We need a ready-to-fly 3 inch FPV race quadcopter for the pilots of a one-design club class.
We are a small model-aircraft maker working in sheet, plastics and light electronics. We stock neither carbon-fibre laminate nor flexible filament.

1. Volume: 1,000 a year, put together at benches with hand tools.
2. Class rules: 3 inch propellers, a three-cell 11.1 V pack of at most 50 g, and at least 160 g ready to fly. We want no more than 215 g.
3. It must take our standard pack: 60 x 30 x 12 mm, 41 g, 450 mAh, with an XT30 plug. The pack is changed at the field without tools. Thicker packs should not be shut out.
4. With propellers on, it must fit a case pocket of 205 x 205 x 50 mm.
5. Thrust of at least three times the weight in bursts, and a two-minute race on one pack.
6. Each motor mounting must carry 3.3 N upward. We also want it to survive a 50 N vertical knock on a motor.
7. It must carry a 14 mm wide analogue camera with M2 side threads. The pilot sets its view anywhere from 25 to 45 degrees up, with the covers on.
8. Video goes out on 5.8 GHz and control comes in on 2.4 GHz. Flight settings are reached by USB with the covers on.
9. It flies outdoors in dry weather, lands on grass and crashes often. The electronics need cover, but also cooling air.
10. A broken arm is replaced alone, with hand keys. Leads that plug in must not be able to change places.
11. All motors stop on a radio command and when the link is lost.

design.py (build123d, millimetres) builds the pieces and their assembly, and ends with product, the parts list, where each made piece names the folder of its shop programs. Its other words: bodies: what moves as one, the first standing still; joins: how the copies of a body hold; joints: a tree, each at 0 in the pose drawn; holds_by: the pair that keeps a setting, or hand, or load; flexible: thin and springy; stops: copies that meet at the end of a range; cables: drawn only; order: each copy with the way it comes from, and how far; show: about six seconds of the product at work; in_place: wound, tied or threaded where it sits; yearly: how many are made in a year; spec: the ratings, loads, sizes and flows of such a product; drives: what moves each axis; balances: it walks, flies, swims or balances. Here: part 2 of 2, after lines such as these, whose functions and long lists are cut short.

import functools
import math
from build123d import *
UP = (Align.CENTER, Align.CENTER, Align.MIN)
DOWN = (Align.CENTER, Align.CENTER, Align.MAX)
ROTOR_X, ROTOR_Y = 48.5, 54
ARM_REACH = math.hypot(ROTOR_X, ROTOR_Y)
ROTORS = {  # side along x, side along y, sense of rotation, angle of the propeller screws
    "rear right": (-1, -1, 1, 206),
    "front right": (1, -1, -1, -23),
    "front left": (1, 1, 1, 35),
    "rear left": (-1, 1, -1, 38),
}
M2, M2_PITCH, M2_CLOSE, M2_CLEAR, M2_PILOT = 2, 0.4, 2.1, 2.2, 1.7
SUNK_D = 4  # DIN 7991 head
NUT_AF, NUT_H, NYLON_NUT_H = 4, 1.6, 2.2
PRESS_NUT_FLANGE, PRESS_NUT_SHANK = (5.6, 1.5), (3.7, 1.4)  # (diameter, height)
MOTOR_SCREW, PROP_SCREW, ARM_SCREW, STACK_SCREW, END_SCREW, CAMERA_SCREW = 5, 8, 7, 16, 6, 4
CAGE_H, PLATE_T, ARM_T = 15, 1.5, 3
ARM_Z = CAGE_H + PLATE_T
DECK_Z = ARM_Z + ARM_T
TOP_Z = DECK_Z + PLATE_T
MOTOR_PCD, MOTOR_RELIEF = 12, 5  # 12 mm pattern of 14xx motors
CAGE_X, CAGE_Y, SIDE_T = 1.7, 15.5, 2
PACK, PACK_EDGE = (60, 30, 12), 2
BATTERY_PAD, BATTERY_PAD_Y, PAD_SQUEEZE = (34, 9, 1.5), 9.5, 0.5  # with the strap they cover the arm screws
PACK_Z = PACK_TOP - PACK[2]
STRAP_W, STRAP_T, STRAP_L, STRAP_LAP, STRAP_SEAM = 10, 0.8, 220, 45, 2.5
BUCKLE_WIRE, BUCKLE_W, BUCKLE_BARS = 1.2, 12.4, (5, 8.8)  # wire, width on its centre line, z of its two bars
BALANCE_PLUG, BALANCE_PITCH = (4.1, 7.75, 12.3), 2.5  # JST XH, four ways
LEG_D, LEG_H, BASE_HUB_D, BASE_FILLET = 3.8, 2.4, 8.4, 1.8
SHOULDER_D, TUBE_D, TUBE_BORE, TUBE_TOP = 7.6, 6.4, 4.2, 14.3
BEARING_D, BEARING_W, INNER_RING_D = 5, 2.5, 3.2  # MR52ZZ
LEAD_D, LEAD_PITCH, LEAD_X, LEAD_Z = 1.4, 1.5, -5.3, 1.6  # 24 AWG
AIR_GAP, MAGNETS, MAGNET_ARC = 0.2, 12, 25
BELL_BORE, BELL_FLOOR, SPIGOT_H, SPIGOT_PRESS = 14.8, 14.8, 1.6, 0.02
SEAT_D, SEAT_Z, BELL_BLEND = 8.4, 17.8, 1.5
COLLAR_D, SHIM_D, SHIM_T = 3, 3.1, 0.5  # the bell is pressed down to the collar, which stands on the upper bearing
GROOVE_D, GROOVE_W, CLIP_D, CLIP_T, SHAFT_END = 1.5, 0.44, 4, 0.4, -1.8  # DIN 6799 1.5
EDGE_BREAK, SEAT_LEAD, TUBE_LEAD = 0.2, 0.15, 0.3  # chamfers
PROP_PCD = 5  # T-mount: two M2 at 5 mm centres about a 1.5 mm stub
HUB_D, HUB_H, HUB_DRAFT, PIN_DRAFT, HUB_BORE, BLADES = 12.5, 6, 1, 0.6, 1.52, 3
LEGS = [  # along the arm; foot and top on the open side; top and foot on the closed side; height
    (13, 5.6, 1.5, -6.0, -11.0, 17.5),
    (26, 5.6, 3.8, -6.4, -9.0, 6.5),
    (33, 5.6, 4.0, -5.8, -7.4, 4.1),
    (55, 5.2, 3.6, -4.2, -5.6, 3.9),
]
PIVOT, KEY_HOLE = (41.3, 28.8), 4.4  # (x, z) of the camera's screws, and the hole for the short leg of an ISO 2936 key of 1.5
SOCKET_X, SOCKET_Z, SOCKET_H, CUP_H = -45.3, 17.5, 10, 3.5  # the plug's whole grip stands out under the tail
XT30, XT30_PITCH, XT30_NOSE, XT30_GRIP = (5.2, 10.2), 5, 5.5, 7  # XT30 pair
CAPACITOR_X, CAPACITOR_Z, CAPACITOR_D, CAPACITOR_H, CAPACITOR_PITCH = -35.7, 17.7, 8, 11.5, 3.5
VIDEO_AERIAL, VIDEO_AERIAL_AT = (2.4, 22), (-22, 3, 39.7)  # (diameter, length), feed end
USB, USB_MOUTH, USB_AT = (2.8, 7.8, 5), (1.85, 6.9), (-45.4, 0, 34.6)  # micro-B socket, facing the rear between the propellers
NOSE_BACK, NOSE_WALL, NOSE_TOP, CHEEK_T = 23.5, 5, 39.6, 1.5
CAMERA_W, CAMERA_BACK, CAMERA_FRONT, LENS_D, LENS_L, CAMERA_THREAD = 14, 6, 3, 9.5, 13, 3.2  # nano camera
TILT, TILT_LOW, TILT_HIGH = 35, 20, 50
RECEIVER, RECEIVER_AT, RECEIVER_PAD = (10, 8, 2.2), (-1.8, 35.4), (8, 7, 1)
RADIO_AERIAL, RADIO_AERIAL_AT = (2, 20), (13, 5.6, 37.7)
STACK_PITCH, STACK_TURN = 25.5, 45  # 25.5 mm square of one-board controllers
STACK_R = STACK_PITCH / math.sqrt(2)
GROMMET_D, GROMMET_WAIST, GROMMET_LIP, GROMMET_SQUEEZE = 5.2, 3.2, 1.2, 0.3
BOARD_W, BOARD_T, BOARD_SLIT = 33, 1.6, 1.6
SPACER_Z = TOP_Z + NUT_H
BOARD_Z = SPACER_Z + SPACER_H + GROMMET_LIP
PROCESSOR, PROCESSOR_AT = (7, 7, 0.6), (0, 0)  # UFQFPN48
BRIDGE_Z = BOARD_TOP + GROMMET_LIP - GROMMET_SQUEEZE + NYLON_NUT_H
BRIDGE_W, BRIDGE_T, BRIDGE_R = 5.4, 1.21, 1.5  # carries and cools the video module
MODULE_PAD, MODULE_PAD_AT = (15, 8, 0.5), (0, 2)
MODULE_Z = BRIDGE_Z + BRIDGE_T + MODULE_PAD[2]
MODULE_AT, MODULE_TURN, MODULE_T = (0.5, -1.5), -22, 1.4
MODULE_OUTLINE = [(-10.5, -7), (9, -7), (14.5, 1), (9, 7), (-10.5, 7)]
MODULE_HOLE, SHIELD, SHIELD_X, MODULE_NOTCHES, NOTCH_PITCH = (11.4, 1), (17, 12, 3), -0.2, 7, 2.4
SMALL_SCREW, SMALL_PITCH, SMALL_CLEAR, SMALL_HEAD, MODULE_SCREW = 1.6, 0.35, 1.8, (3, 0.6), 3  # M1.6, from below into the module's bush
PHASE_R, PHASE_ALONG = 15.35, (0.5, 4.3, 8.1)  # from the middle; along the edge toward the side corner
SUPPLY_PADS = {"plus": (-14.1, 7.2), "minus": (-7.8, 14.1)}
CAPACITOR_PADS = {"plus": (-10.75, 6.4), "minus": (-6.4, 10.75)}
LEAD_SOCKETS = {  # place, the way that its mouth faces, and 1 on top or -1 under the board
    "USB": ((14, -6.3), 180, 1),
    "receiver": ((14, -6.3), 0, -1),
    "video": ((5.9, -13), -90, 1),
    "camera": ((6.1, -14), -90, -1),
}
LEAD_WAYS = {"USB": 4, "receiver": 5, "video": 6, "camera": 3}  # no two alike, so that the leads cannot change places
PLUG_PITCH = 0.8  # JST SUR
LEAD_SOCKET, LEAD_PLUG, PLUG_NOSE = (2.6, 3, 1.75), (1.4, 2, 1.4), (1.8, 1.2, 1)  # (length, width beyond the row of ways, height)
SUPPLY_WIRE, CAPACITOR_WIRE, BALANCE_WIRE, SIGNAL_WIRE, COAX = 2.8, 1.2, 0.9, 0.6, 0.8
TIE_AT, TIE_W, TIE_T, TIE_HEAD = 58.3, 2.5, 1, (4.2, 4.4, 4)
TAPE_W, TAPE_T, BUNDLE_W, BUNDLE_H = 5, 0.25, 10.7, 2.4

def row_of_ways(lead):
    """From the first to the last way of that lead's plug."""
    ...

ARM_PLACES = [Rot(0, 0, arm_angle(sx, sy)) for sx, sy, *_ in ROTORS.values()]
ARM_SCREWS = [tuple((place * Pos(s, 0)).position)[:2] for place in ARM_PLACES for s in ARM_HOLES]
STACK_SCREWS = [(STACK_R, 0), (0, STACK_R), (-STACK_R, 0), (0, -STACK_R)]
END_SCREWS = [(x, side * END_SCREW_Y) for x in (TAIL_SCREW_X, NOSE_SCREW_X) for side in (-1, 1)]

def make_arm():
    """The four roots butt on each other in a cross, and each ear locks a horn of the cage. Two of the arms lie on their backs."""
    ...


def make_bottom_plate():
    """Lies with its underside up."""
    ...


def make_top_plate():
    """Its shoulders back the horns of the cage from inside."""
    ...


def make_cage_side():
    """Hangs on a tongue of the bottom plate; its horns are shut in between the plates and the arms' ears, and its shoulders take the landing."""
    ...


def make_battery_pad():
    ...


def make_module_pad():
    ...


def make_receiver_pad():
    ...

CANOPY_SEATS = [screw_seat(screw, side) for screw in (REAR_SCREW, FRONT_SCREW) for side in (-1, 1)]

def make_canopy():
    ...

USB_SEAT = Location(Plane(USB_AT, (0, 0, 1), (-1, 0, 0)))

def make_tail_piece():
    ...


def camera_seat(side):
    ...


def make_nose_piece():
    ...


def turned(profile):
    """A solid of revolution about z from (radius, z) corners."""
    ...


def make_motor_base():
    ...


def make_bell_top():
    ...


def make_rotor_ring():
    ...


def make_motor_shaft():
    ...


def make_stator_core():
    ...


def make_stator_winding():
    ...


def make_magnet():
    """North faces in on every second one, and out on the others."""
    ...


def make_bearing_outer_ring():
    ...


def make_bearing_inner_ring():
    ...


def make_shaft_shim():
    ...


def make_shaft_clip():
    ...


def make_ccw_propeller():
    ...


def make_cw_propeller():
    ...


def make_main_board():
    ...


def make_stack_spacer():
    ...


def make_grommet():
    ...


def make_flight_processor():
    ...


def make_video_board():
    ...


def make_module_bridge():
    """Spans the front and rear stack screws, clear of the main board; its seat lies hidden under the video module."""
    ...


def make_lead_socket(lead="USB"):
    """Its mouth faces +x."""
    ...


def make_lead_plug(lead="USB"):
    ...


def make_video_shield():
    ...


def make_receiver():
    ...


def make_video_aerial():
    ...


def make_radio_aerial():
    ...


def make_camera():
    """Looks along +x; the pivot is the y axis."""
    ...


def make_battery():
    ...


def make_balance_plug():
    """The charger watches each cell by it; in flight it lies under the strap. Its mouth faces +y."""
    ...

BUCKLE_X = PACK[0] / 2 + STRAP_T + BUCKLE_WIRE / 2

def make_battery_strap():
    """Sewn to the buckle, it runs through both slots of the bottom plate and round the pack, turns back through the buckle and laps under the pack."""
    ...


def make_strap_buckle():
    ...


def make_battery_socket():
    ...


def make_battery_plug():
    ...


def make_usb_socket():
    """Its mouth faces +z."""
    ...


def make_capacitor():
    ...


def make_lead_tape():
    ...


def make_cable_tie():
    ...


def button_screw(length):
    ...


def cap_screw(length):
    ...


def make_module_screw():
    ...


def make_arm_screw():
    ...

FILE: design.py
def make_arm_nut():
    """A broaching nut; the flange stands on z = 0."""
    with BuildPart() as part:
        Cylinder(PRESS_NUT_FLANGE[0] / 2, PRESS_NUT_FLANGE[1], align=UP)
        chamfer(part.edges().group_by(Axis.Z)[-1], EDGE_BREAK)
        Cylinder(PRESS_NUT_SHANK[0] / 2, PRESS_NUT_SHANK[1], align=DOWN)  # its knurl, 4.2 across, bites into the plate and is left off
        Hole(M2 / 2)
    return part.part


def nut(height):
    with BuildPart() as part:
        with BuildSketch():
            RegularPolygon(NUT_AF / 2, 6, major_radius=False)
        extrude(amount=height)
        r = NUT_AF / 2
        add(turned([(M2 / 2, 0), (r, 0), (r + 0.4, 0.3), (r + 0.4, height - 0.3), (r, height), (M2 / 2, height)]), mode=Mode.INTERSECT)
    return part.part


# ---------------------------------------------------------------- places

FLIP = Rot(180, 0, 0)
ARMS = [place * (Pos(0, 0, ARM_Z) if sx == sy else Pos(0, 0, DECK_Z) * FLIP) for place, (sx, sy, *_) in zip(ARM_PLACES, ROTORS.values())]
MOTORS = [place * Pos(ARM_REACH, 0, DECK_Z) for place in ARM_PLACES]
BELLS = [Pos(sx * ROTOR_X, sy * ROTOR_Y, DECK_Z) * Rot(0, 0, angle) for sx, sy, _, angle in ROTORS.values()]
SENSES = [sense for _, _, sense, _ in ROTORS.values()]
BOARD = Pos(0, 0, BOARD_Z) * Rot(0, 0, STACK_TURN)
MODULE = Pos(*MODULE_AT, MODULE_Z) * Rot(0, 0, MODULE_TURN)
SOCKETS = {name: BOARD * Pos(*at, BOARD_T * (side > 0)) * Rot(0, 0, facing) * Rot(90 - 90 * side, 0, 0) for name, (at, facing, side) in LEAD_SOCKETS.items()}
BALANCE = Pos(-(PACK[0] + BALANCE_PLUG[0]) / 2, 0, PACK_Z)
CAMERA = Pos(PIVOT[0], 0, PIVOT[1]) * Rot(0, -TILT, 0)
RECEIVER_SEAT = Location(Plane((NOSE_BACK, *RECEIVER_AT), (0, -1, 0), (-1, 0, 0)))
TIES = [place * Pos(TIE_AT, 0, DECK_Z) * Rot(0, 0, 90 - 90 * sx * sy) for place, (sx, sy, *_) in zip(ARM_PLACES, ROTORS.values())]


if __name__ == "__main__":
    arm, base, bell, ring, shaft = make_arm(), make_motor_base(), make_bell_top(), make_rotor_ring(), make_motor_shaft()
    core, winding, magnet = make_stator_core(), make_stator_winding(), make_magnet()
    outer_ring, inner_ring, shim, clip = make_bearing_outer_ring(), make_bearing_inner_ring(), make_shaft_shim(), make_shaft_clip()
    ccw, cw, spacer, grommet, battery_pad = make_ccw_propeller(), make_cw_propeller(), make_stack_spacer(), make_grommet(), make_battery_pad()
    tape, tie, steel_nut, nylon_nut = make_lead_tape(), make_cable_tie(), nut(NUT_H), nut(NYLON_NUT_H)
    motor_screw, prop_screw, stack_screw, end_screw = map(button_screw, (MOTOR_SCREW, PROP_SCREW, STACK_SCREW, END_SCREW))
    arm_screw, arm_nut, cage_side = make_arm_screw(), make_arm_nut(), make_cage_side()
    canopy_screw, camera_screw = cap_screw(END_SCREW), cap_screw(CAMERA_SCREW)
    bearing_z = (0, TUBE_TOP - BEARING_W)
    assembly = Compound(children=[
        Pos(0, 0, ARM_Z) * FLIP * make_bottom_plate(),  # Bottom plate-1
        *[place * arm for place in ARMS],  # Arm
        Pos(0, 0, DECK_Z) * make_top_plate(),  # Top plate-1
        *[Pos(x, y, CAGE_H) * FLIP * arm_screw for x, y in ARM_SCREWS],  # Arm screw
        *[Pos(x, y, TOP_Z) * arm_nut for x, y in ARM_SCREWS],  # Arm nut
        *[Pos(0, y, 0) * Rot(90, 0, 0) * cage_side for y in (-CAGE_Y, CAGE_Y + SIDE_T)],  # Cage side
        *[Pos(0, side * BATTERY_PAD_Y, CAGE_H) * FLIP * battery_pad for side in (-1, 1)],  # Battery pad
        Pos(0, 0, PACK_Z) * make_battery(),  # Battery-1
        BALANCE * make_balance_plug(),  # Balance plug-1
        make_battery_strap(),  # Battery strap-1
        Pos(BUCKLE_X, 0, sum(BUCKLE_BARS) / 2) * make_strap_buckle(),  # Strap buckle-1
        *[place * base for place in MOTORS],  # Motor base
        *[place * Rot(0, 0, 45 + 90 * k) * Pos(MOTOR_PCD / 2, 0, -ARM_T) * FLIP * motor_screw for place in MOTORS for k in range(4)],  # Motor screw
        *[place * core for place in MOTORS],  # Stator core
        *[place * winding for place in MOTORS],  # Stator winding
        *[place * Pos(0, 0, z) * outer_ring for place in MOTORS for z in bearing_z],  # Bearing outer ring
        *[place * Pos(0, 0, z) * inner_ring for place in BELLS for z in bearing_z],  # Bearing inner ring
        *[place * shaft for place in BELLS],  # Motor shaft
        *[place * Pos(0, 0, -SHIM_T) * shim for place in BELLS],  # Shaft shim
        *[place * Pos(0, 0, -SHIM_T - CLIP_T) * clip for place in BELLS],  # Shaft clip
        *[place * bell for place in BELLS],  # Bell top
        *[place * ring for place in BELLS],  # Rotor ring
        *[place * Rot(0, 0, 360 / MAGNETS * k) * magnet for place in BELLS for k in range(MAGNETS)],  # Magnet
        *[place * Pos(0, 0, SEAT_Z) * ccw for place, sense in zip(BELLS, SENSES) if sense > 0],  # CCW propeller
        *[place * Pos(0, 0, SEAT_Z) * cw for place, sense in zip(BELLS, SENSES) if sense < 0],  # CW propeller
        *[place * Pos(side * PROP_PCD / 2, 0, SEAT_Z + HUB_H) * prop_screw for place in BELLS for side in (-1, 1)],  # Propeller screw
        *[place * tape for place in TIES],  # Lead tape
        *[place * tie for place in TIES],  # Cable tie
        *[Pos(x, y, DECK_Z) * FLIP * stack_screw for x, y in STACK_SCREWS],  # Stack screw
        *[Pos(x, y, TOP_Z) * steel_nut for x, y in STACK_SCREWS],  # Stack nut
        *[Pos(x, y, SPACER_Z) * spacer for x, y in STACK_SCREWS],  # Stack spacer
        *[Pos(x, y, BOARD_Z - GROMMET_LIP) * grommet for x, y in STACK_SCREWS],  # Grommet
        *[Pos(x, y, BRIDGE_Z - NYLON_NUT_H) * nylon_nut for x, y in STACK_SCREWS],  # Top nut
        *[Pos(x, y, BRIDGE_Z + BRIDGE_T) * nylon_nut for x, y in STACK_SCREWS[::2]],  # Bridge nut
        BOARD * make_main_board(),  # Main board-1
        BOARD * Pos(*PROCESSOR_AT, BOARD_T) * make_flight_processor(),  # Flight processor-1
        SOCKETS["USB"] * make_lead_socket("USB"),  # Lead socket-1
        SOCKETS["receiver"] * make_lead_socket("receiver"),  # Receiver lead socket-1
        SOCKETS["video"] * make_lead_socket("video"),  # Video lead socket-1
        SOCKETS["camera"] * make_lead_socket("camera"),  # Camera lead socket-1
        SOCKETS["USB"] * make_lead_plug("USB"),  # Lead plug-1
        SOCKETS["receiver"] * make_lead_plug("receiver"),  # Receiver lead plug-1
        SOCKETS["video"] * make_lead_plug("video"),  # Video lead plug-1
        SOCKETS["camera"] * make_lead_plug("camera"),  # Camera lead plug-1
        Pos(0, 0, BRIDGE_Z) * make_module_bridge(),  # Module bridge-1
        MODULE * Pos(*MODULE_PAD_AT, -MODULE_PAD[2]) * make_module_pad(),  # Module pad-1
        MODULE * Pos(*MODULE_HOLE, BRIDGE_Z - MODULE_Z) * FLIP * make_module_screw(),  # Module screw-1
        MODULE * make_video_board(),  # Video board-1
        MODULE * make_video_shield(),  # Video shield-1
        make_tail_piece(),  # Tail piece-1
        make_nose_piece(),  # Nose piece-1
        *[Pos(x, y, DECK_Z) * FLIP * end_screw for x, y in END_SCREWS],  # End piece screw
        Pos(SOCKET_X, 0, SOCKET_Z) * make_battery_socket(),  # Battery socket-1
        Pos(SOCKET_X, 0, SOCKET_Z) * make_battery_plug(),  # Battery plug-1
        USB_SEAT * make_usb_socket(),  # USB socket-1
        Pos(CAPACITOR_X, 0, CAPACITOR_Z) * make_capacitor(),  # Capacitor-1
        Pos(*VIDEO_AERIAL_AT) * Rot(0, -90, 0) * make_video_aerial(),  # Video aerial-1
        Pos(*RADIO_AERIAL_AT) * Rot(0, 90, 0) * make_radio_aerial(),  # Radio aerial-1
        RECEIVER_SEAT * make_receiver_pad(),  # Receiver pad-1
        RECEIVER_SEAT * Pos(0, 0, RECEIVER_PAD[2]) * make_receiver(),  # Receiver-1
        CAMERA * make_camera(),  # Camera-1
        make_canopy(),  # Canopy-1
        *[Location(seat) * canopy_screw for seat in CANOPY_SEATS],  # Canopy screw
        *[Location(camera_seat(side)) * camera_screw for side in (-1, 1)],  # Camera screw
    ])


# ---------------------------------------------------------------- wiring

def board_edge(sx, sy):
    """The board's edge that faces that arm: the way out through it, and the way along it to the side corner."""
    return [Vector(x, sy).normalized().rotate(Axis.Z, -STACK_TURN) for x in (sx, -sx)]


def phase_pads(sx, sy):
    """The three pads on the board's edge that faces that arm, in the board's frame."""
    out, along = board_edge(sx, sy)
    return [tuple(out * PHASE_R + along * a)[:2] for a in PHASE_ALONG]


def point(place, at, way, body="frame"):
    """A point of a cable and its direction there, both given in the frame of place."""
    start, ahead = (place * Pos(*at)).position, (place * Pos(*(Vector(at) + Vector(way)))).position
    return [body, [round(v, 2) for v in start], [round(v, 3) for v in (ahead - start).normalized()]]


def cable(d, colour, *points):
    return {"d": d, "finish": f"{colour} rubber", "through": list(points)}


def abreast(k, *stations):
    """Points of the wire that lies k steps from the middle of its lead; a station is (place, step, direction)."""
    return [point(Location(), Vector(at) + Vector(step) * k, way) for at, step, way in stations]


def motor_leads():
    leads = []
    for place, (sx, sy, *_) in zip(ARM_PLACES, ROTORS.values()):
        out, along = board_edge(sx, sy)
        for k, pad in enumerate(phase_pads(sx, sy)):
            n = (k - 1) * LEAD_PITCH * sx * sy
            run = [(ARM_REACH + LEAD_X, LEAD_Z), (TIE_AT, BUNDLE_H / 2), (LEGS[1][0] + 1, BUNDLE_H / 2)]
            leads.append(cable(LEAD_D, "black", *[point(place, (s, n, DECK_Z + z), (-1, 0, 0)) for s, z in run],
                               point(BOARD, (*pad, -LEAD_D / 2), along * 0.35 * k - out + Vector(0, 0, 0.1))))
    return leads


def pack_leads():
    """Both main leads leave one corner, beside the strap, and have a loop of slack; the balance lead leaves the other corner."""
    here, rear, leads = Location(), -PACK[0] / 2, []
    for side, colour in ((-1, "red"), (1, "black")):
        loop = abreast(side, ((-41, 25.4, 6.3), (0.7, -0.3, -2.1), (-1, -0.05, -0.25)), ((-51.5, 17.3, 2.4), (1.5, 0.4, -0.6), (-0.35, -1, -0.1)),
                       ((-48.7, 4.2, 3.9), (0.3, 2.4, 0.3), (0.8, -1, 0.65)), ((SOCKET_X, 0, SOCKET_Z - XT30_GRIP), (0, XT30_PITCH / 2, 0), (0.1, -0.3, 1)))
        leads.append(cable(SUPPLY_WIRE, colour, point(here, (rear + PACK_EDGE, PACK[1] / 2, PACK_Z + 6 - 1.6 * side), (-0.2, 1, 0)), *loop))
    for k, colour in enumerate(("black", "blue", "yellow", "red")):
        z = BALANCE_PLUG[2] / 2 + BALANCE_PITCH * (k - 1.5)
        leads.append(cable(BALANCE_WIRE, colour, point(here, (rear, -12, PACK_Z + 3 + 2 * k), (-0.8, 1, 0)), point(BALANCE, (0, -BALANCE_PLUG[1] / 2, z), (0, 1, 0))))
    return leads


def supply_leads():
    here, ahead, leads = Location(), (1, 0, 0), []
    cup_z, lead_z = SOCKET_Z + SOCKET_H + CUP_H - 1, CAPACITOR_Z + CAPACITOR_H + 0.7
    for side, colour, pole in ((-1, "red", "plus"), (1, "black", "minus")):
        leads += [
            cable(SUPPLY_WIRE, colour, point(here, (SOCKET_X + 1, side * XT30_PITCH / 2, cup_z), (1, 0.15 * side, 0.1)),
                  point(here, (CAPACITOR_X, side * 4, cup_z + 0.5), ahead), point(here, (-25, side * 4.5, cup_z), (1, 0, -0.1)),
                  point(BOARD, (*SUPPLY_PADS[pole], BOARD_T + SUPPLY_WIRE / 2), (1, -1, -0.3))),
            cable(CAPACITOR_WIRE, colour, point(here, (CAPACITOR_X + 0.3, side * CAPACITOR_PITCH / 2, lead_z), ahead),
                  point(here, (-26, side * 2, 31), (1, 0.1 * side, 0.15)), point(here, (-STACK_R, side * 3.5, 31.5), (1, 0, -0.1)),
                  point(BOARD, (*CAPACITOR_PADS[pole], BOARD_T + CAPACITOR_WIRE / 2), (1, -1, -2.4))),
        ]
    return leads


def plug_wire(name, k, colour, *points):
    """Wire k of a lead, from the back of its plug on the main board."""
    back = (LEAD_SOCKET[0] / 2 + LEAD_PLUG[0], PLUG_PITCH * k - row_of_ways(name) / 2, LEAD_SOCKET[2] / 2)
    return cable(SIGNAL_WIRE, colour, point(SOCKETS[name], back, (1, 0, 0)), *points)


def signal_leads():
    here, back, leads = Location(), (-1, 0, 0), []
    for k, colour in enumerate(("red", "black", "yellow")):
        run = abreast(k - 1, ((19.8, -7.9, 25.3), (0.1, -0.4, 0.5), (1, 0.5, 0.25)), ((22.2, -2.8, 27.2), (0.1, -0.6, 0.4), (0.45, 1, 0.25)),
                      ((27, -0.2, 27.3), (0, -0.7, 0), (1, 0.15, -0.2)), ((31, 0, 26.2), (0, -0.8, 0), (1, 0, -0.2)))
        leads.append(plug_wire("camera", k, colour, *run, point(CAMERA, (-CAMERA_BACK, 0.8 * (1 - k), 0.5), (1, 0, 0), "camera")))
    for k, colour in enumerate(("red", "black", "yellow", "white")):
        run = abreast(k - 1.5, ((15.6, -10, 28.4), (0.6, 0.8, 0.1), (-0.2, -1, 0.5)), ((10.8, -11.4, 31), (0.5, 0.9, 0.1), (-1, 0.25, 0.2)))
        leads.append(plug_wire("video", k, colour, *run, point(MODULE, (7, -6.5 + 0.8 * k, -SIGNAL_WIRE / 2), (-1, 0, 0.15))))
    for k, colour in enumerate(("red", "black", "white", "yellow")):
        run = abreast(k - 1.5, ((19.1, 8.5, 26.4), (0.9, -0.6, 0.3), (0.75, -0.1, 1)), ((20.5, 6.2, 30.9), (0.6, 0.1, 0.5), (0.3, -0.75, 1)))
        pad = (1 - RECEIVER[0] / 2, 1.2 * k - 3.3, RECEIVER_PAD[2] + 0.8 + SIGNAL_WIRE / 2)
        leads.append(plug_wire("receiver", k, colour, *run, point(RECEIVER_SEAT, pad, (1, 0, 0))))
    for k, colour in enumerate(("red", "black", "white", "green")):
        run = [((6, 2.5, 29.2), (-1, 0.3, 0)), ((-7, 6, 29.4), (-1, 0, 0.1)), ((-20, 5, 33.6), (-1, -0.2, 0.15)), (USB_AT, back)]
        leads.append(plug_wire("USB", k, colour, *abreast(k - 1.5, *[(at, (0, -PLUG_PITCH, 0), way) for at, way in run])))
    x, y, z = RADIO_AERIAL_AT
    leads.append(cable(COAX, "black", point(RECEIVER_SEAT, (3.4, 2, RECEIVER_PAD[2] + RECEIVER[2]), (0, 0, 1)), point(here, (x + 1, -5.2, z), back),
                       point(here, (x - 5, 0.2, z), (0, 1, 0)), point(here, (x, y, z), (1, 0, 0))))
    leads.append(cable(COAX, "black", point(MODULE, (MODULE_OUTLINE[0][0] + 0.8, 0, MODULE_T + COAX / 2), (-1, 0, 0.3)), point(here, VIDEO_AERIAL_AT, back)))
    return leads


# ---------------------------------------------------------------- product

def copies(name, count, group=0):
    """Names of count copies of a piece; group counts whole sets, one for each motor."""
    return [f"{name}-{group * count + k + 1}" for k in range(count)]


def male(length, pitch, head, d=M2):
    return [{"male": True, "d": d, "pitch": pitch, "from": [0, 0, -head], "to": [0, 0, -length]}]


def female(start, end, d=M2, pitch=M2_PITCH):
    return {"male": False, "d": d, "pitch": pitch, "from": list(start), "to": list(end)}


def machine_screw(name, length, finish, head=0):
    """All of them shake, so each has a patch; a liquid locker would craze the polycarbonate. head: its share of the length."""
    return {"bought": f"{name} M2 x {length} with a nylon locking patch", "material": "steel", "finish": finish, "threads": male(length, M2_PITCH, head)}


def forming_screw(name):
    return {"bought": f"thread-forming {name} M2 x {END_SCREW}", "material": "steel", "finish": BLACK_STEEL, "threads": male(END_SCREW, -M2_PITCH, 0)}


def put(names, way, travel):
    return {"put": [names] if isinstance(names, str) else names, "from": list(way), "travel": travel}


ABOVE, BELOW, AHEAD, BEHIND, LEFT, RIGHT = (0, 0, 1), (0, 0, -1), (1, 0, 0), (-1, 0, 0), (0, 1, 0), (0, -1, 0)
PROPELLERS = ["CCW propeller-1", "CW propeller-1", "CCW propeller-2", "CW propeller-2"]
LEAD_PIECES = {"USB": "Lead", "receiver": "Receiver lead", "video": "Video lead", "camera": "Camera lead"}  # each has a socket and a plug


STATOR_PARTS = {"Motor base": 1, "Stator core": 1, "Stator winding": 1, "Bearing outer ring": 2}
ROTOR_PARTS = {"Bell top": 1, "Rotor ring": 1, "Motor shaft": 1, "Magnet": MAGNETS, "Bearing inner ring": 2, "Shaft shim": 1, "Shaft clip": 1}


def motor_copies(parts, k):
    return [name for piece, count in parts.items() for name in copies(piece, count, k)]


def motor_part(material, finish, grams, *threads):
    """The motor comes whole from its maker, wound, bonded and balanced; its parts are drawn for what the bell's windows show."""
    return {"bought": "brushless outrunner motor 1408, 3650 KV, 12.6 V 12 A, T-mount, balanced", "material": material, "finish": finish, "grams": grams,
            **({"threads": list(threads)} if threads else {})}


def propeller(hand):
    return {"bought": f"propeller 3 x 3 inch, three blades, T-mount, {hand}", "material": "PC", "finish": "#0080e0 clear"}


GLASS_EPOXY = {"material": "FR4", "finish": "#17171a plastic"}
PHENOLIC = {"material": "phenolic laminate", "finish": "#17171a plastic"}
GREEN = ("aluminium 7075-T6", "#0c6e30 anodised")
FOAM = {"material": "foam", "finish": "black foam"}
STRAP = f"hook-and-loop battery strap {STRAP_W} x {STRAP_L} with a steel buckle"
NYLON_NUT = {"bought": "nylon hexagon nut M2", "material": "PA6", "finish": "black plastic", "threads": [female((0, 0, 0), (0, 0, NYLON_NUT_H))]}
TRANSMITTER = "video transmitter module 5.8 GHz 200 mW, 5 V"
BLACK_STEEL = "blackened steel"

product = {
    "name": "3 inch FPV racing quadcopter",
    "yearly": 1000,
    "pieces": {
        "Arm": {"folder": "arm", **GLASS_EPOXY},
        "Bottom plate": {"folder": "bottom_plate", **GLASS_EPOXY},
        "Top plate": {"folder": "top_plate", **GLASS_EPOXY},
        "Cage side": {"folder": "cage_side", **PHENOLIC},
        "Canopy": {"folder": "canopy", "material": "PC", "finish": "#14101a smoked translucent plastic"},
        "Tail piece": {"folder": "tail_piece", "material": "PETG", "finish": "#c00f96 plastic"},
        "Nose piece": {"folder": "nose_piece", "material": "PETG", "finish": "#c00f96 plastic"},
        "Stack spacer": {"folder": "stack_spacer", "material": "aluminium 6061-T6", "finish": "#8a2090 anodised"},
        "Module bridge": {"folder": "module_bridge", "material": "aluminium 5052-H32", "finish": "black anodised"},
        "Main board": {"folder": "main_board", "material": "FR4", "finish": "black plastic"},
        "Battery pad": {"folder": "battery_pad", **FOAM},
        "Module pad": {"folder": "module_pad", "material": "silicone", "finish": "grey rubber"},
        "Receiver pad": {"folder": "receiver_pad", **FOAM},
        "Motor base": motor_part(*GREEN, 1, *[female(at.position, at.position + Vector(0, 0, LEG_H)) for at in PolarLocations(MOTOR_PCD / 2, 4, 45)]),
        "Stator core": motor_part("electrical steel", "#3f7a4a paint", 4.3),
        "Stator winding": motor_part("copper", "copper", 2),
        "Bell top": motor_part(*GREEN, 1.2, *[female((side * PROP_PCD / 2, 0, SEAT_Z), (side * PROP_PCD / 2, 0, BELL_FLOOR)) for side in (-1, 1)]),
        "Rotor ring": motor_part("mild steel S235", BLACK_STEEL, 3.6),
        "Magnet": motor_part("neodymium", "nickel", 0.25),
        "Motor shaft": motor_part("stainless steel 420", "stainless steel", 0.5),
        "Bearing outer ring": motor_part("bearing steel", "steel", 0.14),
        "Bearing inner ring": motor_part("bearing steel", "steel", 0.06),
        "Shaft shim": motor_part("brass", "brass", 0.02),
        "Shaft clip": motor_part("spring steel", BLACK_STEEL, 0.02),
        "CCW propeller": propeller("anticlockwise"),
        "CW propeller": propeller("clockwise"),
        "Propeller screw": machine_screw("button head socket screw", PROP_SCREW, "stainless steel"),
        "Motor screw": machine_screw("button head socket screw", MOTOR_SCREW, BLACK_STEEL),
        "Arm screw": machine_screw("countersunk socket screw", ARM_SCREW, BLACK_STEEL, (SUNK_D - M2) / 2),
        "Stack screw": machine_screw("button head socket screw", STACK_SCREW, BLACK_STEEL),
        "End piece screw": forming_screw("button head screw"),
        "Canopy screw": forming_screw("socket cap screw"),
        "Camera screw": machine_screw("socket cap screw", CAMERA_SCREW, BLACK_STEEL),
        "Module screw": {"bought": f"thin head socket screw M{SMALL_SCREW} x {MODULE_SCREW} with a nylon locking patch", "material": "steel", "finish": "nickel",
                         "threads": male(MODULE_SCREW, SMALL_PITCH, 0, SMALL_SCREW)},
        "Arm nut": {"bought": "broaching press nut M2 with a knurled shank, for a 3.7 mm hole", "material": "steel", "finish": "zinc steel",
                    "threads": [female((0, 0, -PRESS_NUT_SHANK[1]), (0, 0, PRESS_NUT_FLANGE[1]))]},
        "Stack nut": {"bought": "ISO4032 M2", "finish": BLACK_STEEL},
        "Top nut": NYLON_NUT,
        "Bridge nut": NYLON_NUT,
        "Grommet": {"bought": "silicone damping grommet M2, for a 3.2 mm hole", "material": "silicone", "finish": "#b8e6ee rubber"},
        "Flight processor": {"bought": "microcontroller STM32F411CEU6, 3.3 V", "material": "epoxy", "finish": "black plastic", "grams": 0.1},
        "Video board": {"bought": TRANSMITTER, "material": "FR4", "finish": "#b01820 plastic", "grams": 1.4,
                        "threads": [female((*MODULE_HOLE, -MODULE_PAD[2]), (*MODULE_HOLE, MODULE_T), SMALL_SCREW, SMALL_PITCH)]},
        "Video shield": {"bought": TRANSMITTER, "material": "nickel silver", "finish": "nickel", "grams": 1},
        "Video aerial": {"bought": "sleeve dipole aerial 5.8 GHz", "material": "brass", "finish": "black plastic", "grams": 0.5},
        "Receiver": {"bought": "radio receiver module 2.4 GHz, 5 V", "material": "FR4", "finish": "black plastic", "grams": 0.5},
        "Radio aerial": {"bought": "helical aerial 2.4 GHz", "material": "brass", "finish": "black plastic", "grams": 0.4},

        "Camera": {"bought": "analogue FPV camera 14 mm, 5 V", "material": "ABS", "finish": "black plastic", "grams": 3.5,
                   "threads": [female((0, side * CAMERA_W / 2, 0), (0, side * (CAMERA_W / 2 - CAMERA_THREAD), 0)) for side in (-1, 1)]},
        "Battery": {"bought": "lithium polymer battery pack 3S, 11.1 V, 450 mAh, 100 C", "material": "lithium polymer", "finish": "black plastic", "grams": 41},
        "Battery strap": {"bought": STRAP, "material": "fabric", "finish": "black fabric", "flexible": True},
        "Strap buckle": {"bought": STRAP, "material": "steel", "finish": "nickel"},
        "Balance plug": {"bought": "JST XH plug, 4 ways, on the pack's balance lead", "material": "PA6", "finish": "white plastic", "grams": 0.4},
        "Battery plug": {"bought": "XT30 connector, battery half", "material": "PA6", "finish": "#e8b818 plastic", "grams": 0.9},
        "Battery socket": {"bought": "XT30 connector, craft half", "material": "PA6", "finish": "#e8b818 plastic", "grams": 0.8},
        "USB socket": {"bought": "USB micro-B socket on four leads, 5 V", "material": "stainless steel", "finish": "nickel", "grams": 0.3},
        **{f"{piece} socket": {"bought": f"JST SUR socket, {LEAD_WAYS[lead]} ways, 0.8 mm, side entry", "material": "PA6", "finish": "white plastic"}
           for lead, piece in LEAD_PIECES.items()},
        **{f"{piece} plug": {"bought": f"JST SUR plug, {LEAD_WAYS[lead]} ways, 0.8 mm", "material": "PA6", "finish": "white plastic"}
           for lead, piece in LEAD_PIECES.items()},
        "Capacitor": {"bought": "electrolytic capacitor 470 uF 25 V, low ESR, 8 x 11.5", "material": "aluminium", "finish": "black plastic", "grams": 1},
        "Lead tape": {"bought": "adhesive cloth tape, 5 mm", "material": "fabric", "finish": "black fabric", "flexible": True},
        "Cable tie": {"bought": "cable tie 2.5 x 100, nylon, 80 N", "material": "PA6", "finish": "black plastic", "grams": 0.15, "flexible": True},
    },
    "bodies": {
        "frame": ["Bottom plate-1"],
        **{f"{name} rotor": [*motor_copies(ROTOR_PARTS, k), PROPELLERS[k], *copies("Propeller screw", 2, k)] for k, name in enumerate(ROTORS)},
        "camera": ["Camera-1", *copies("Camera screw", 2)],
    },
    "joins": [
        *[[name, "Top plate-1", "press"] for name in copies("Arm nut", 8)],
        *[[name, "Bottom plate-1", "glue"] for name in copies("Battery pad", 2)],
        *[[tape, arm, "glue"] for tape, arm in zip(copies("Lead tape", 4), copies("Arm", 4))],
        *[[tie, tape, "tie"] for tie, tape in zip(copies("Cable tie", 4), copies("Lead tape", 4))],
        *[[name, "Main board-1", "solder"] for name in ("Flight processor-1", *[f"{piece} socket-1" for piece in LEAD_PIECES.values()])],
        ["Module pad-1", "Module bridge-1", "glue"], ["Video board-1", "Module pad-1", "glue"],
        ["Receiver pad-1", "Nose piece-1", "glue"], ["Receiver-1", "Receiver pad-1", "glue"], ["Radio aerial-1", "Nose piece-1", "glue"],
        # The ribs take the XT30's push and pull; its glue only keeps it from sliding out sideways
        *[[name, "Tail piece-1", "glue"] for name in ("Video aerial-1", "Capacitor-1", "Battery socket-1", "USB socket-1")],
        # Sprung contacts hold the plugs, and a hand pulls them out
        ["Battery plug-1", "Battery socket-1", "press"], *[[f"{piece} plug-1", f"{piece} socket-1", "press"] for piece in LEAD_PIECES.values()],
        *[["Battery strap-1", name, "tie"] for name in ("Bottom plate-1", "Battery-1", "Balance plug-1")],
    ],
    "joints": [
        *[{"name": name, "type": "hinge", "on": "frame", "moves": f"{name} rotor", "at": [sx * ROTOR_X, sy * ROTOR_Y, DECK_Z], "axis": [0, 0, sense]}
          for name, (sx, sy, sense, _) in ROTORS.items()],
        {"name": "camera tilt", "type": "hinge", "on": "frame", "moves": "camera", "at": [PIVOT[0], 0, PIVOT[1]], "axis": [0, -1, 0],
         "range": [TILT_LOW - TILT, TILT_HIGH - TILT], "holds_by": ["Nose piece-1", "Camera-1"]},
    ],
    "stops": [{"joint": "camera tilt", "at": tilt - TILT, "between": ["Camera-1", "Nose piece-1"]} for tilt in (TILT_LOW, TILT_HIGH)],
    # 3650 KV gives 2.6 mN m an ampere: 8 A rated, 12 A peak. The propeller takes the rated torque at 25,500 rpm and lifts 1.6 N,
    # and the peak at 31,000 rpm, where it lifts 2.4 N; the craft hovers at 14,000.
    "drives": [{"joint": name, "by": [f"Stator core-{k + 1}", f"Rotor ring-{k + 1}"], "rated": 0.021, "peak": 0.031, "speed": 186000, "brake": False} for k, name in enumerate(ROTORS)],
    "balances": True,
    # Battery rail, 11.1 V (12.6 V full): pack, XT30 pair and two 16 AWG leads to the board; the capacitor has two leads to pads beside them.
    # The processor reads the shunts and holds the pack to the XT30's 30 A at all times and to its 15 A over ten seconds; a race takes 9 A on average.
    # The bridges chop the supply: rated torque on all four motors (8 A at 8.2 V) takes 27 A from a pack sagged to 10 V, and lifts 3.2 times the weight.
    # Peak torque is for spinning up and for one pair of motors in a roll, while the other pair idles.
    # A racer has no fuse and its pack no guard circuit: the processor watches the pack's volts and calls for a landing in the goggles.
    # Each motor: a bridge of six transistors with its own driver and controller, 12 A peak, three 24 AWG leads; the idle phase gives the rotor's angle.
    # 5 V rail, 1.5 A with 0.8 A in use, from the board's step-down converter: camera (3 wires), video transmitter (4 wires), the logic rail and the controllers' rail.
    # Logic rail, 4.7 V, 0.19 A, through one diode from the 5 V rail or another from the USB socket (4 wires): receiver (4 wires) and the 3.3 V regulator.
    # USB feeds nothing else. These four leads end in keyed plugs of four sizes, all with plus and ground on ways 1 and 2; the motor and supply leads are soldered.
    # 3.3 V rail, 0.5 A with 0.11 A in use: processor, gyro, overlay chip and current amplifier.
    # Controllers' rail, 3.3 V, 0.5 A with 0.04 A in use, from a regulator of its own: the four speed controllers, which are live only with the pack, as their drivers are.
    # The draught through the arches cools the transistors and the transmitter's plate; the transmitter keeps to 25 mW until the craft is armed.
    # The pack is charged off the craft, through its main and balance leads.
    # Stop: the radio's arm switch or a lost link turns off all bridges; the XT30 plug isolates the pack. There are no brakes or encoders.
    # Once the processor sees 5 V at the USB socket, it holds all bridges off until both USB and pack are unplugged.
    "cables": motor_leads() + pack_leads() + supply_leads() + signal_leads(),
    "order": [
        # A nest holds the arms by their motor holes until the eight screws are in
        {"put": ["Arm-1"]}, *[put(name, ABOVE, 10) for name in copies("Arm", 4)[1:]],
        {"group": "cage", "steps": [{"put": ["Bottom plate-1"]}, put("Cage side-1", RIGHT, 8), put("Cage side-2", LEFT, 8)]},
        {"group": "deck", "steps": [{"put": ["Top plate-1"]}, put(copies("Arm nut", 8), ABOVE, 6),
                                    put(copies("Stack screw", 4), BELOW, 20), put(copies("Stack nut", 4), ABOVE, 18)]},
        put("@cage", BELOW, 10), put("@deck", ABOVE, 15), put(copies("Arm screw", 8), BELOW, 25), put(copies("Battery pad", 2), BELOW, 20),
        {"group": "cradle", "steps": [{"put": ["Nose piece-1"]}, put("Camera-1", (1, 0, 0.4), 25), put("Camera screw-1", RIGHT, 8), put("Camera screw-2", LEFT, 8)]},
        {"group": "tail", "steps": [{"put": ["Tail piece-1"]}, put("Battery socket-1", LEFT, 20), put("Capacitor-1", BELOW, 20), put("USB socket-1", BEHIND, 8),
                                    put("Video aerial-1", AHEAD, 22)]},
        put("@tail", ABOVE, 20), put("@cradle", AHEAD, 12), put(copies("End piece screw", 4), BELOW, 10),
        *[put(motor_copies(STATOR_PARTS | ROTOR_PARTS, k), ABOVE, 10) for k in range(4)], put(copies("Motor screw", 16), BELOW, 8),
        put(copies("Stack spacer", 4), ABOVE, 15),
        # The motor leads are soldered and the four plugs go in while the board is still free on both sides
        {"group": "controller", "steps": [{"put": ["Main board-1"]}, put("Flight processor-1", ABOVE, 5),
                                          *[put(f"{piece} socket-1", Plane(SOCKETS[lead]).z_dir, 5) for lead, piece in LEAD_PIECES.items()],
                                          *[put(f"{piece} plug-1", Plane(SOCKETS[lead]).x_dir, 3) for lead, piece in LEAD_PIECES.items()],
                                          *[put(name, (x, y, 0), 8) for name, (x, y) in zip(copies("Grommet", 4), STACK_SCREWS)]]},
        put("@controller", ABOVE, 25), put(copies("Top nut", 4), ABOVE, 10),
        {"group": "transmitter", "steps": [{"put": ["Module bridge-1"]}, put("Module pad-1", ABOVE, 5), put(["Video board-1", "Video shield-1"], ABOVE, 5),
                                           put("Module screw-1", BELOW, 5)]},
        put("@transmitter", ABOVE, 15), put(copies("Bridge nut", 2), ABOVE, 10),
        {"group": "radio", "steps": [{"put": ["Receiver-1"]}, put("Receiver pad-1", AHEAD, 5)]},
        {"put": ["@radio"], "path": [[-0.3, 0, 0], [0, 0, 15]]}, put("Radio aerial-1", AHEAD, 35),
        {"put": copies("Lead tape", 4), "in_place": "wound"}, {"put": copies("Cable tie", 4), "in_place": "tied"},
        put("Canopy-1", ABOVE, 35),
        *[put(name, seat.z_dir, 8) for name, seat in zip(copies("Canopy screw", 4), CANOPY_SEATS)],
        put(PROPELLERS, ABOVE, 10), put(copies("Propeller screw", 8), ABOVE, 10),
        # The strap is threaded once; to change the pack, its lap is opened and the pack drops out below with its leads
        put("Battery-1", BELOW, 20), put("Balance plug-1", BELOW, 20), {"put": ["Battery strap-1", "Strap buckle-1"], "in_place": "threaded"},
        put("Battery plug-1", BELOW, 12),
    ],
    "show": [
        {"move": {"camera tilt": TILT_LOW - TILT}, "seconds": 0.6},
        {"move": {"camera tilt": TILT_HIGH - TILT}, "seconds": 0.9},
        {"move": {"camera tilt": 0}, "seconds": 0.5},
        {"light": True, "seconds": 0.4},
        {"move": dict.fromkeys(ROTORS, 360), "seconds": 1.2},
        {"move": dict.fromkeys(ROTORS, 2520), "seconds": 3, "steady": True},
    ],
    # The mass is an estimate, ready to fly; the loads are the rotors' full thrust and over a third more for gusts
    "spec": {"size": [None, None, 45], "grams": 192, "volts": 11.1, "loads": [{"on": name, "newtons": 3.3, "way": list(ABOVE)} for name in copies("Motor base", 4)]},
}
